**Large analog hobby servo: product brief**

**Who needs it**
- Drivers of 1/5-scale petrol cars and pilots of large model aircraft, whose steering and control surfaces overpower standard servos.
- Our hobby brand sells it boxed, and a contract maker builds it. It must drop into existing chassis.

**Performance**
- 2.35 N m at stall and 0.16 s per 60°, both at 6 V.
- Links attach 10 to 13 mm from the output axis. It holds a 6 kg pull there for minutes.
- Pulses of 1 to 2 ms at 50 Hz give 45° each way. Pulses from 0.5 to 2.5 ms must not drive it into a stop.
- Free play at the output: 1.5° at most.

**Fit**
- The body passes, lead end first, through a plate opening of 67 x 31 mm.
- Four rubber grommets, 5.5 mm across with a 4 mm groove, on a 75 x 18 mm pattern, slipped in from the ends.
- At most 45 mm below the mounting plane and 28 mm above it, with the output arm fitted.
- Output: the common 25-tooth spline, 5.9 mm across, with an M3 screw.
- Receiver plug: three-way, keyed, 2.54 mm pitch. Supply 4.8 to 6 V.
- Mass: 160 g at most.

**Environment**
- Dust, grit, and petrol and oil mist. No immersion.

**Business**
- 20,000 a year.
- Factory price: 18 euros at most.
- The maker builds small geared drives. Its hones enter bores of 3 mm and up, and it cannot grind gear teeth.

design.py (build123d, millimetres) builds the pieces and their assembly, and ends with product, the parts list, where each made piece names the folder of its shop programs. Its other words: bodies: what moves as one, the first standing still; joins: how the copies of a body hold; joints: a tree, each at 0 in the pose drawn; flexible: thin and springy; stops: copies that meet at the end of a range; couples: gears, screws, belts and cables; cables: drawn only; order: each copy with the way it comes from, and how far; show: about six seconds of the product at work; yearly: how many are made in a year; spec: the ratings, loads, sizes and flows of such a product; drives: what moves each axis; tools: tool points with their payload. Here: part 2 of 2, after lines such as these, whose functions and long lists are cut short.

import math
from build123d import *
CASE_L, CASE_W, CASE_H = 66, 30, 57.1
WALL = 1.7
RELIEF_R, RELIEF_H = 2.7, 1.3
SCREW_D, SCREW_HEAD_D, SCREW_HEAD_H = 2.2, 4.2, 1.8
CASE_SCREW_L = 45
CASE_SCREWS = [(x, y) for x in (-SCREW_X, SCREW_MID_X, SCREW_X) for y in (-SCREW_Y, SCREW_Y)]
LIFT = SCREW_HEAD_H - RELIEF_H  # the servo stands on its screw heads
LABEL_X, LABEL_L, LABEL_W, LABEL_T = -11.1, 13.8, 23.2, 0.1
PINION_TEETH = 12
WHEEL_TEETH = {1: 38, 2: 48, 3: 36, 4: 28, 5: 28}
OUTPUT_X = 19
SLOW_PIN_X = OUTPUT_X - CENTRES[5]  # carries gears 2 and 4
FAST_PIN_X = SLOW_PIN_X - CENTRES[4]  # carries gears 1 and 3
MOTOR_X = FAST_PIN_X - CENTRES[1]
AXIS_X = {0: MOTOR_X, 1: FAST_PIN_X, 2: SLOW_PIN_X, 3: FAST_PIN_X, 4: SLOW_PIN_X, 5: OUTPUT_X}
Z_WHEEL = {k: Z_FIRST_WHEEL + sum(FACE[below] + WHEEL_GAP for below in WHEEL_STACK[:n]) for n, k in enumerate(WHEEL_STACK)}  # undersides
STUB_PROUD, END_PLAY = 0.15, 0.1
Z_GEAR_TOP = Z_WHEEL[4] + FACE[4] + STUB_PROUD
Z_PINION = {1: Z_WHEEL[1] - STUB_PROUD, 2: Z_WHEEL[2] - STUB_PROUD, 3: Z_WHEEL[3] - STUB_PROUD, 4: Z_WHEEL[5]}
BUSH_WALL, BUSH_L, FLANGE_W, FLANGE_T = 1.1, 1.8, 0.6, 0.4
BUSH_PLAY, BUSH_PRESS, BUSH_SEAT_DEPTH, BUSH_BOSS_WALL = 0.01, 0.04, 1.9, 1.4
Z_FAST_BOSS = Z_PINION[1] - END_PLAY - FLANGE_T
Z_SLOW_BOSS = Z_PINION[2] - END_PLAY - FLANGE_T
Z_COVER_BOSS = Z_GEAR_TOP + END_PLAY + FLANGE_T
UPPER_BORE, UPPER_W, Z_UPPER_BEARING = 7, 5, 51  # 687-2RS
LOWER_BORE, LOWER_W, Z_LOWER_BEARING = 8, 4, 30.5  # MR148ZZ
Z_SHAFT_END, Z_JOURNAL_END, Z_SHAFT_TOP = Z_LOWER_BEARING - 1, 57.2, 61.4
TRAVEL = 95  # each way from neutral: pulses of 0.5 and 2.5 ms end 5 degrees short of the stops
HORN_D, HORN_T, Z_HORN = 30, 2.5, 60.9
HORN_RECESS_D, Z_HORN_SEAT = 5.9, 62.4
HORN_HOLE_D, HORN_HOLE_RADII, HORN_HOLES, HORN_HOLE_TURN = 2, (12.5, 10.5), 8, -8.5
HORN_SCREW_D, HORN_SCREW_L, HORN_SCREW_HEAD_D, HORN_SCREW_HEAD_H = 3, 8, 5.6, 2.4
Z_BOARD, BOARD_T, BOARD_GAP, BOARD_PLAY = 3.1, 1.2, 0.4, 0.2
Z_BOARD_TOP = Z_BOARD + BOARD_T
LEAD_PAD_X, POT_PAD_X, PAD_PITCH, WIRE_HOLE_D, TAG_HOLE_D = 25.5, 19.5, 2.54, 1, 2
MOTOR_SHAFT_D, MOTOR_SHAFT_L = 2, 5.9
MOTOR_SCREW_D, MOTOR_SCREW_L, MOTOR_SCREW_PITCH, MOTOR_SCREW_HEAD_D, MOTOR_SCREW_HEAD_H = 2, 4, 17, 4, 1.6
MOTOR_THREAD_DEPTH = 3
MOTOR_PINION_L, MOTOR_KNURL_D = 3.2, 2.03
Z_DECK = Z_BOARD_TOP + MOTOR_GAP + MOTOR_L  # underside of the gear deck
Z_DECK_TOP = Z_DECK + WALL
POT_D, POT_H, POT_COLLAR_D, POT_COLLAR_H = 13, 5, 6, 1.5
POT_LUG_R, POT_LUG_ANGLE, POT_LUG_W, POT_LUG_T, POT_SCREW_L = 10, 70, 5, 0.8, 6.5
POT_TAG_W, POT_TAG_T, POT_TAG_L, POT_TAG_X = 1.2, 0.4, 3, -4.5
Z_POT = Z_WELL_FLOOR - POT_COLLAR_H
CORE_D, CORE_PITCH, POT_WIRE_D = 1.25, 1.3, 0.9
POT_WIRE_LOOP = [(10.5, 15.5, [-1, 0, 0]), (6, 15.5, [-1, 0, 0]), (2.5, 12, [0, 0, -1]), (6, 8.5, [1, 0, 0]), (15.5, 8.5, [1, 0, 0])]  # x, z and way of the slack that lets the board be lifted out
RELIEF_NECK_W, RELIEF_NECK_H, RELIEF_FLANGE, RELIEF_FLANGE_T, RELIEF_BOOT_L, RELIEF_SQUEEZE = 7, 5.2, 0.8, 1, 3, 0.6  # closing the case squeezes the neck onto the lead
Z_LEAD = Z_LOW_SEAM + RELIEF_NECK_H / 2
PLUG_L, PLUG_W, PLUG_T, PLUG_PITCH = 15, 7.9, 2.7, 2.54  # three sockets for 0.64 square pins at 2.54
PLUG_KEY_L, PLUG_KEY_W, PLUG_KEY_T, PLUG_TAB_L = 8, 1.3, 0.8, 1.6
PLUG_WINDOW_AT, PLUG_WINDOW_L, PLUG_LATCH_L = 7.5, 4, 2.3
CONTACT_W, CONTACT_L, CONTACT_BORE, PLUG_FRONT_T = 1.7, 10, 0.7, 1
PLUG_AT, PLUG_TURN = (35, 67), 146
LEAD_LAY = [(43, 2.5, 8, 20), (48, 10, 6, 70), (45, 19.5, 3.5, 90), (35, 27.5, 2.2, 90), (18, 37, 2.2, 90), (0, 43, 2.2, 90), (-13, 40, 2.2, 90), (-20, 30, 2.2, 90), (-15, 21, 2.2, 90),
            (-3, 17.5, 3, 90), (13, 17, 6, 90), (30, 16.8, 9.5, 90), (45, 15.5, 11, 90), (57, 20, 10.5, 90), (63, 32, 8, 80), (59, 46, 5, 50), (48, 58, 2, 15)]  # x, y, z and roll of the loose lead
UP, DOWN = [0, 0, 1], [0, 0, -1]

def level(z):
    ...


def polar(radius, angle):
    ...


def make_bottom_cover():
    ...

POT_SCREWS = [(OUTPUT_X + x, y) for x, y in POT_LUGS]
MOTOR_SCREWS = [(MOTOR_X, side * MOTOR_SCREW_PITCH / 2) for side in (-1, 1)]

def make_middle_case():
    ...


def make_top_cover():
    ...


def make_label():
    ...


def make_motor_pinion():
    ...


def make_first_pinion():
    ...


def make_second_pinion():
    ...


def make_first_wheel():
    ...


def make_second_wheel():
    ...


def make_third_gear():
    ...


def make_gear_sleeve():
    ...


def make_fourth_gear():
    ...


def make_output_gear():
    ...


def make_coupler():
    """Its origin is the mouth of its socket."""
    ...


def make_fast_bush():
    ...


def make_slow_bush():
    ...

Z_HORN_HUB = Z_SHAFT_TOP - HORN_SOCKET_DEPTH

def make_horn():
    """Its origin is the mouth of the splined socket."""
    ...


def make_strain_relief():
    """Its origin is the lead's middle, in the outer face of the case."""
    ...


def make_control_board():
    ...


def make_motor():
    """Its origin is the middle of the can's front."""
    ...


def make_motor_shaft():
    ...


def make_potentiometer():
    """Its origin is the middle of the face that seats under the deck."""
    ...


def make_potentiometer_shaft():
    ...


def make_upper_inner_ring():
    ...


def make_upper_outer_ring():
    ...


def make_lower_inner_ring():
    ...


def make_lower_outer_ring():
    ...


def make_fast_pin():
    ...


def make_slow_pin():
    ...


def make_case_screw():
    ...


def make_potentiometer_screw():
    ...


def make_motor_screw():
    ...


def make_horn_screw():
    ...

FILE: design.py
def make_plug_housing():
    """Its origin is the middle of the face where the lead enters; it points along +x."""
    along = (Align.MIN, Align.CENTER, Align.CENTER)
    with BuildPart() as plug:
        Box(PLUG_L, PLUG_W, PLUG_T, align=along)
        with BuildSketch(level(PLUG_T / 2)):  # key rib and finger tab
            edge, out = PLUG_W / 2, PLUG_W / 2 + PLUG_KEY_W
            Polygon((PLUG_L - PLUG_KEY_L, edge), (PLUG_L, edge), (PLUG_L - PLUG_KEY_W, out), (PLUG_L - PLUG_KEY_L + PLUG_KEY_W, out), align=None)
            Polygon((0, edge), (2 * PLUG_TAB_L, edge), (PLUG_TAB_L, out + 0.4), (0, out + 0.4), align=None)
        extrude(amount=-PLUG_KEY_T)
        with GridLocations(0, PLUG_PITCH, 1, 3):
            Box(PLUG_L - PLUG_FRONT_T, CONTACT_W, CONTACT_W, align=along, mode=Mode.SUBTRACT)
            Box(PLUG_L, CONTACT_BORE + 0.3, CONTACT_BORE + 0.3, align=along, mode=Mode.SUBTRACT)
        with BuildSketch(level(PLUG_T / 2)):  # windows round the latch tongues
            with GridLocations(0, PLUG_PITCH, 1, 3):
                with Locations((PLUG_WINDOW_AT, 0)):
                    Rectangle(PLUG_WINDOW_L, CONTACT_W)
                with Locations((PLUG_WINDOW_AT - (PLUG_WINDOW_L - PLUG_LATCH_L) / 2, 0)):
                    Rectangle(PLUG_LATCH_L, CONTACT_W - 0.6, mode=Mode.SUBTRACT)
        extrude(amount=-PLUG_T / 2, mode=Mode.SUBTRACT)
    return plug.part


def make_plug_contact():
    with BuildPart() as contact:
        with BuildSketch(Plane.YZ):
            Rectangle(CONTACT_W, CONTACT_W)
            Rectangle(CONTACT_BORE, CONTACT_BORE, mode=Mode.SUBTRACT)
        extrude(amount=CONTACT_L)
    return contact.part


def gear_turns():
    """The angle at which each shaft stands, so that every tooth faces a gap with the output at neutral."""
    turns = {5: 0}
    for k in (5, 4, 3, 2, 1):
        toward = 180 if AXIS_X[k - 1] < AXIS_X[k] else 0
        phase = (toward - turns[k]) * WHEEL_TEETH[k] / 360
        turns[k - 1] = (toward + 180 - (0.5 - phase) * 360 / PINION_TEETH) % (360 / PINION_TEETH)
    return turns


TURN = gear_turns()
CONTACT_X = PLUG_L - PLUG_FRONT_T - CONTACT_L
PLUG_PLACE = Location((*PLUG_AT, PLUG_T / 2), PLUG_TURN)


def point(x, y, z):
    """A point of the case, as it stands on the floor."""
    return [x, y, z + LIFT]


def at(x, y, z, turn=0, upturned=False):
    return Location(point(x, y, z), turn) * Rotation(180 * upturned, 0, 0)


def lead_core(k):
    """Points and directions along one core of the lead, from its hole in the board to its contact; k is -1 for black, 0 for red, 1 for white."""
    mouth, plug = Vector(point(CASE_L / 2 + RELIEF_FLANGE_T + RELIEF_BOOT_L, 0, Z_LEAD)), PLUG_PLACE.position
    middle = [mouth, *(Vector(p[:3]) for p in LEAD_LAY), plug]
    way = [(point(LEAD_PAD_X, k * PAD_PITCH, Z_BOARD_TOP), UP), (point(CASE_L / 2 - WALL - RELIEF_FLANGE_T, k * CORE_PITCH, Z_LEAD), [1, 0, 0]), (list(mouth + (0, k * CORE_PITCH, 0)), [1, 0, 0])]
    for before, here, after, (*_, roll) in zip(middle, middle[1:], middle[2:], LEAD_LAY):
        ahead = ((after - here).normalized() + (here - before).normalized()).normalized()
        across = Vector(UP).cross(ahead).normalized().rotate(Axis((0, 0, 0), ahead), -roll)
        way.append((list(here + across * k * CORE_PITCH), list(ahead)))
    ahead = [*polar(1, math.radians(PLUG_TURN)), 0]
    way.append((list((PLUG_PLACE * Location((CONTACT_X, k * PLUG_PITCH, 0))).position), ahead))
    return [["case", *spot] for spot in way]


def pot_wire(k):
    way = [(OUTPUT_X + POT_TAG_X, Z_POT - POT_H - POT_TAG_L, DOWN), *POT_WIRE_LOOP, (POT_PAD_X, Z_BOARD_TOP, DOWN)]
    return [["case", point(x, k * PAD_PITCH, z), ahead] for x, z, ahead in way]


def put(*copies, way=UP, travel=30):
    return {"put": list(copies), "from": way, "travel": travel}


def gear_group(name):
    """A wheel is pressed onto its pinion."""
    return {"group": f"{name.lower()} gear", "steps": [{"put": [f"{name} pinion-1"]}, put(f"{name} wheel-1", way=DOWN, travel=6)]}


if __name__ == "__main__":
    fast_bush, slow_bush, case_screw = make_fast_bush(), make_slow_bush(), make_case_screw()
    motor_screw, potentiometer_screw, plug_contact = make_motor_screw(), make_potentiometer_screw(), make_plug_contact()
    assembly = Compound(children=[
        at(0, 0, 0) * make_middle_case(),  # Middle case-1
        at(0, 0, 0) * make_top_cover(),  # Top cover-1
        at(0, 0, 0) * make_bottom_cover(),  # Bottom cover-1
        *[at(x, y, RELIEF_H, upturned=True) * case_screw for x, y in CASE_SCREWS],  # Case screw
        at(LABEL_X, 0, CASE_H) * make_label(),  # Label-1
        at(MOTOR_X, 0, Z_DECK) * make_motor(),  # Motor-1
        at(MOTOR_X, 0, Z_DECK) * make_motor_shaft(),  # Motor shaft-1
        *[at(x, y, Z_DECK_TOP) * motor_screw for x, y in MOTOR_SCREWS],  # Motor screw
        at(MOTOR_X, 0, Z_DECK + MOTOR_SHAFT_L - MOTOR_PINION_L, TURN[0]) * make_motor_pinion(),  # Motor pinion-1
        at(FAST_PIN_X, 0, Z_FAST_BOSS + FLANGE_T, upturned=True) * fast_bush,  # Fast bush-1
        at(FAST_PIN_X, 0, Z_COVER_BOSS - FLANGE_T) * fast_bush,  # Fast bush-2
        at(SLOW_PIN_X, 0, Z_SLOW_BOSS + FLANGE_T, upturned=True) * slow_bush,  # Slow bush-1
        at(SLOW_PIN_X, 0, Z_COVER_BOSS - FLANGE_T) * slow_bush,  # Slow bush-2
        at(FAST_PIN_X, 0, Z_FAST_BOSS - BUSH_SEAT_DEPTH) * make_fast_pin(),  # Fast pin-1
        at(SLOW_PIN_X, 0, Z_SLOW_BOSS - BUSH_SEAT_DEPTH) * make_slow_pin(),  # Slow pin-1
        at(FAST_PIN_X, 0, Z_PINION[1], TURN[1]) * make_first_pinion(),  # First pinion-1
        at(FAST_PIN_X, 0, Z_WHEEL[1], TURN[1]) * make_first_wheel(),  # First wheel-1
        at(SLOW_PIN_X, 0, Z_PINION[2], TURN[2]) * make_second_pinion(),  # Second pinion-1
        at(SLOW_PIN_X, 0, Z_WHEEL[2], TURN[2]) * make_second_wheel(),  # Second wheel-1
        at(FAST_PIN_X, 0, Z_PINION[3], TURN[3]) * make_third_gear(),  # Third gear-1
        at(FAST_PIN_X, 0, Z_PINION[3] + END_PLAY) * make_gear_sleeve(),  # Gear sleeve-1
        at(SLOW_PIN_X, 0, Z_GEAR_TOP, TURN[4], upturned=True) * make_fourth_gear(),  # Fourth gear-1
        at(OUTPUT_X, 0, Z_SHAFT_END) * make_output_gear(),  # Output gear-1
        at(OUTPUT_X, 0, Z_SHAFT_END) * make_coupler(),  # Coupler-1
        at(OUTPUT_X, 0, Z_LOWER_BEARING) * make_lower_inner_ring(),  # Lower inner ring-1
        at(OUTPUT_X, 0, Z_LOWER_BEARING) * make_lower_outer_ring(),  # Lower outer ring-1
        at(OUTPUT_X, 0, Z_UPPER_BEARING) * make_upper_inner_ring(),  # Upper inner ring-1
        at(OUTPUT_X, 0, Z_UPPER_BEARING) * make_upper_outer_ring(),  # Upper outer ring-1
        at(OUTPUT_X, 0, Z_HORN_HUB) * make_horn(),  # Horn-1
        at(OUTPUT_X, 0, Z_HORN_SEAT) * make_horn_screw(),  # Horn screw-1
        at(OUTPUT_X, 0, Z_POT) * make_potentiometer(),  # Potentiometer-1
        at(OUTPUT_X, 0, Z_POT) * make_potentiometer_shaft(),  # Potentiometer shaft-1
        *[at(x, y, Z_POT - POT_LUG_T, upturned=True) * potentiometer_screw for x, y in POT_SCREWS],  # Potentiometer screw
        at(0, 0, Z_BOARD) * make_control_board(),  # Control board-1
        at(CASE_L / 2, 0, Z_LEAD) * make_strain_relief(),  # Strain relief-1
        PLUG_PLACE * make_plug_housing(),  # Plug housing-1
        *[PLUG_PLACE * Location((CONTACT_X, k * PLUG_PITCH, 0)) * plug_contact for k in (-1, 0, 1)],  # Plug contact
    ])

MOTOR = "brushed three-pole DC motor 24 x 27, 6 V, 13200 rpm, stall 20 mN m at 4.9 A, knurled 2 mm shaft"
POTENTIOMETER = "servo potentiometer 13 mm, 5 kOhm linear, 220 deg, 3 mN m to turn, 4 mm shaft with one flat"
# The bearings stand 21 apart. At stall the last mesh pushes with 223 N and the linkage with 188 N; both in one line, they put 417 N on the upper and 172 N on the lower.
UPPER_BEARING = "sealed ball bearing 687-2RS, 7 x 14 x 5"  # static rating 510 N
LOWER_BEARING = "shielded ball bearing MR148ZZ, 8 x 14 x 4"  # static rating 386 N
PLUG = "servo power lead, 3 x 22 AWG with signal core, and keyed three-way power plug, 2.54 pitch, 6 V, 3 A lasting, 5 A peak"
CASE_PLASTIC = {"material": "PA6-GF30", "finish": "#303335 plastic"}
PIN_STEEL = {"material": "hardened steel, 60 HRC", "finish": "ground steel"}
STALL_TORQUE = 2.35
HORN_PULL_AT = (OUTPUT_X + HORN_HOLE_RADII[0] * math.cos(math.radians(HORN_HOLE_TURN)), HORN_HOLE_RADII[0] * math.sin(math.radians(HORN_HOLE_TURN)), Z_HORN + HORN_T)
SHAFTS = ["motor", "first gear", "second gear", "third gear", "fourth gear", "output"]
PINIONS = ["Motor pinion-1", "First pinion-1", "Second pinion-1", "Third gear-1", "Fourth gear-1"]
WHEELS = {1: "First wheel-1", 2: "Second wheel-1", 3: "Third gear-1", 4: "Fourth gear-1", 5: "Output gear-1"}

product = {
    "name": "Large analog hobby servo",
    "yearly": 20000,
    "pieces": {
        "Top cover": {"folder": "top_cover", **CASE_PLASTIC},
        "Middle case": {"folder": "middle_case", **CASE_PLASTIC},
        "Bottom cover": {"folder": "bottom_cover", **CASE_PLASTIC},
        "Horn": {"folder": "horn", "material": "acetal (POM)", "finish": "white plastic"},
        "Label": {"folder": "label", "material": "PET", "finish": "#d9b678 plastic"},
        "Strain relief": {"folder": "strain_relief", "material": "rubber NBR", "finish": "black rubber"},
        "Output gear": {"folder": "output_gear", "material": "case-hardening steel 16MnCr5", "finish": "blackened steel"},
        "Coupler": {"folder": "coupler", "material": "acetal (POM)", "finish": "white plastic", "flexible": True},  # its jaws are 1.1 thick and spring
        "Motor pinion": {"folder": "motor_pinion", "material": "brass C360", "finish": "brass"},
        "First pinion": {"folder": "first_pinion", "material": "brass C360", "finish": "brass"},
        "Second pinion": {"folder": "second_pinion", "material": "case-hardening steel 16MnCr5", "finish": "steel"},
        "First wheel": {"folder": "first_wheel", "material": "aluminium 7075-T6", "finish": "aluminium"},
        "Second wheel": {"folder": "second_wheel", "material": "aluminium 7075-T6", "finish": "aluminium"},
        "Third gear": {"folder": "third_gear", "material": "sintered steel", "finish": "steel"},
        "Fourth gear": {"folder": "fourth_gear", "material": "sintered steel", "finish": "steel"},
        "Gear sleeve": {"folder": "gear_sleeve", "material": "brass C360", "finish": "brass"},
        "Fast bush": {"folder": "fast_bush", "material": "brass C360", "finish": "brass"},
        "Slow bush": {"folder": "slow_bush", "material": "brass C360", "finish": "brass"},
        "Control board": {"folder": "control_board", "material": "FR4", "finish": "green plastic"},
        "Motor": {"bought": MOTOR, "material": "steel", "finish": "zinc steel", "grams": 39,
                  "threads": [{"male": False, "d": MOTOR_SCREW_D, "pitch": 0.4, "from": [0, y, 0], "to": [0, y, -MOTOR_THREAD_DEPTH]} for _, y in MOTOR_SCREWS]},
        "Motor shaft": {"bought": MOTOR, "material": "steel", "finish": "steel", "grams": 0.8},
        "Potentiometer": {"bought": POTENTIOMETER, "material": "PBT", "finish": "black plastic", "grams": 1.4},
        "Potentiometer shaft": {"bought": POTENTIOMETER, "material": "acetal", "finish": "black plastic", "grams": 0.2},
        "Upper inner ring": {"bought": UPPER_BEARING, "material": "bearing steel", "finish": "steel", "grams": 0.9},
        "Upper outer ring": {"bought": UPPER_BEARING, "material": "bearing steel", "finish": "steel", "grams": 2},
        "Lower inner ring": {"bought": LOWER_BEARING, "material": "bearing steel", "finish": "steel", "grams": 0.7},
        "Lower outer ring": {"bought": LOWER_BEARING, "material": "bearing steel", "finish": "steel", "grams": 1.4},
        "Fast pin": {"bought": "hardened dowel pin 2 m6 x 22, steel, ISO 8734", **PIN_STEEL, "grams": 0.54},
        "Slow pin": {"bought": "hardened dowel pin 3 m6 x 20, steel, ISO 8734", **PIN_STEEL, "grams": 1.1},
        "Case screw": {"bought": f"TAPPING {SCREW_D}x{CASE_SCREW_L}", "finish": "nickel"},
        "Potentiometer screw": {"bought": f"TAPPING {SCREW_D}x{POT_SCREW_L}", "finish": "zinc steel"},
        "Motor screw": {"bought": f"ISO7045 M{MOTOR_SCREW_D}x{MOTOR_SCREW_L}", "finish": "zinc steel"},  # with a locking patch on the thread
        "Horn screw": {"bought": f"ISO7045 M{HORN_SCREW_D}x{HORN_SCREW_L}", "finish": "blackened steel"},  # with a locking patch on the thread
        "Plug housing": {"bought": PLUG, "material": "PBT", "finish": "black plastic", "grams": 0.3},
        "Plug contact": {"bought": PLUG, "material": "phosphor bronze", "finish": "gold", "grams": 0.06},
    },
    "bodies": {
        "case": ["Middle case-1"],
        "output": ["Output gear-1", "Coupler-1", "Upper inner ring-1", "Lower inner ring-1", "Horn-1", "Horn screw-1", "Potentiometer shaft-1"],
        "fourth gear": ["Fourth gear-1"],
        "third gear": ["Third gear-1", "Gear sleeve-1"],
        "second gear": ["Second pinion-1", "Second wheel-1"],
        "first gear": ["First pinion-1", "First wheel-1"],
        "motor": ["Motor shaft-1", "Motor pinion-1"],
    },
    "joins": [
        *[[WHEELS[k], PINIONS[k], "press"] for k in (1, 2)],
        ["Motor pinion-1", "Motor shaft-1", "press"],
        ["Gear sleeve-1", "Third gear-1", "press"],
        ["Coupler-1", "Output gear-1", "press"],
        ["Coupler-1", "Potentiometer shaft-1", "clamp"],
        ["Lower outer ring-1", "Middle case-1", "press"],
        ["Upper outer ring-1", "Top cover-1", "press"],
        *[[f"{pin} bush-{n}", seat, "press"] for pin in ("Fast", "Slow") for n, seat in ((1, "Middle case-1"), (2, "Top cover-1"))],
        ["Control board-1", "Motor-1", "solder"],
        ["Label-1", "Top cover-1", "glue"],
    ],
    "joints": [
        {"name": "output", "type": "hinge", "on": "case", "moves": "output", "at": point(OUTPUT_X, 0, Z_UPPER_BEARING), "axis": UP, "range": [-TRAVEL, TRAVEL]},  # from stop to stop; pulses of 1 to 2 ms give 45 degrees each way
        *[{"name": SHAFTS[k], "type": "hinge", "on": "case", "moves": SHAFTS[k], "at": point(AXIS_X[k], 0, Z_WHEEL[max(k, 1)]), "axis": UP} for k in (4, 3, 2, 1, 0)],
    ],
    "stops": [{"joint": "output", "at": end, "between": ["Output gear-1", "Top cover-1"]} for end in (-TRAVEL, TRAVEL)],
    "couples": [{"follows": SHAFTS[k - 1], "drive": SHAFTS[k], "ratio": -WHEEL_TEETH[k] / PINION_TEETH, "between": [PINIONS[k - 1], WHEELS[k]]} for k in (5, 4, 3, 2, 1)],
    # Behind 0.075 ohm of lead and bridge the motor stalls at 4.6 A and 18.8 mN m; x 206.9 x 0.91 for each of five meshes, with worn grease, is 2.43 N m. 13200 rpm / 206.9 is 383 degrees a second.
    # Rated is a third of stall; the motor in its closed case bears that for minutes, not for ever
    "drives": [{"joint": "output", "by": ["Motor-1", "Motor shaft-1"], "rated": 0.8, "peak": STALL_TORQUE, "speed": 375, "brake": False}],
    "tools": [{"on": "Horn-1", "at": point(*HORN_PULL_AT), "payload_kg": 6}],  # the pull on the linkage at the rated torque; at stall it is 188 N, for which the holes are 2 mm
    # Supply: one rail of 4.8 to 6 V from the receiver's battery, 4.6 A at stall, over the red and black cores (22 AWG) to J1.
    # Command: pulses of 1 to 2 ms at 50 Hz over the white core to J1 and the servo chip U1, an M51660L.
    # Motor: its two tags are soldered into the board at M1, between the half bridges Q1, Q2 and Q3, Q4.
    # Potentiometer: three wires to the board at RV1; U1 feeds its track and reads its wiper. The trimmer RV2 sets neutral before the bottom cover goes on.
    # There is no brake, fan, fuse or stop button: without pulses or supply the bridge is off and the servo goes limp. As on any analog servo, a stall must not last.
    "cables": [
        *[{"d": CORE_D, "finish": f"{colour} plastic", "through": lead_core(k)} for k, colour in ((-1, "black"), (0, "red"), (1, "white"))],
        *[{"d": POT_WIRE_D, "finish": f"{colour} plastic", "through": pot_wire(k)} for k, colour in ((-1, "green"), (0, "yellow"), (1, "red"))],
    ],
    "order": [
        {"put": ["Middle case-1"]},
        put("Fast bush-1", "Slow bush-1", travel=15),
        put("Lower inner ring-1", "Lower outer ring-1", travel=12),
        put("Potentiometer-1", "Potentiometer shaft-1", way=DOWN, travel=50),
        put("Potentiometer screw-1", "Potentiometer screw-2", way=DOWN, travel=36),
        {"group": "motor unit", "steps": [{"put": ["Motor-1", "Motor shaft-1"]}, put("Motor pinion-1", travel=6)]},
        put("@motor unit", way=DOWN, travel=36),
        put("Motor screw-1", "Motor screw-2", travel=20),
        put("Strain relief-1", way=DOWN, travel=10),
        put("Control board-1", way=DOWN, travel=10),
        put("Fast pin-1", "Slow pin-1", travel=20),
        gear_group("First"), put("@first gear", travel=24),
        gear_group("Second"), put("@second gear", travel=22),
        {"group": "third gear", "steps": [{"put": ["Third gear-1"]}, put("Gear sleeve-1", travel=15)]},  # the sleeve is then reamed in the gear
        put("@third gear", travel=20),
        {"group": "output unit", "steps": [{"put": ["Output gear-1"]}, put("Coupler-1", way=DOWN, travel=9)]},
        put("@output unit", travel=28),
        put("Fourth gear-1", travel=22),
        {"group": "cover unit", "steps": [
            {"put": ["Top cover-1"]},
            put("Fast bush-2", "Slow bush-2", way=DOWN, travel=22),
            put("Upper inner ring-1", "Upper outer ring-1", way=DOWN, travel=22),
        ]},
        put("@cover unit", travel=28),
        put("Bottom cover-1", way=DOWN, travel=8),
        put(*[f"Case screw-{n + 1}" for n in range(len(CASE_SCREWS))], way=DOWN, travel=45),
        put("Label-1", travel=8),
        put("Horn-1", travel=8),
        put("Horn screw-1", travel=12),
        put("Plug housing-1", "Plug contact-1", "Plug contact-2", "Plug contact-3", travel=10),
    ],
    "show": [
        {"move": {"output": 45}, "seconds": 1},
        {"move": {"output": -45}, "seconds": 1.2},
        {"move": {"output": 85}, "seconds": 1.4},
        {"move": {"output": -85}, "seconds": 1.6},
        {"move": {"output": 0}, "seconds": 1},
    ],
    "spec": {
        "grams": 130,
        "volts": 6,
        "loads": [{"joint": "output", "newton_metres": STALL_TORQUE},
                  {"on": "Horn-1", "newtons": 1000 * STALL_TORQUE / HORN_HOLE_RADII[0], "way": [*polar(1, math.radians(HORN_HOLE_TURN + 90)), 0], "at": point(*HORN_PULL_AT)}],
    },
}
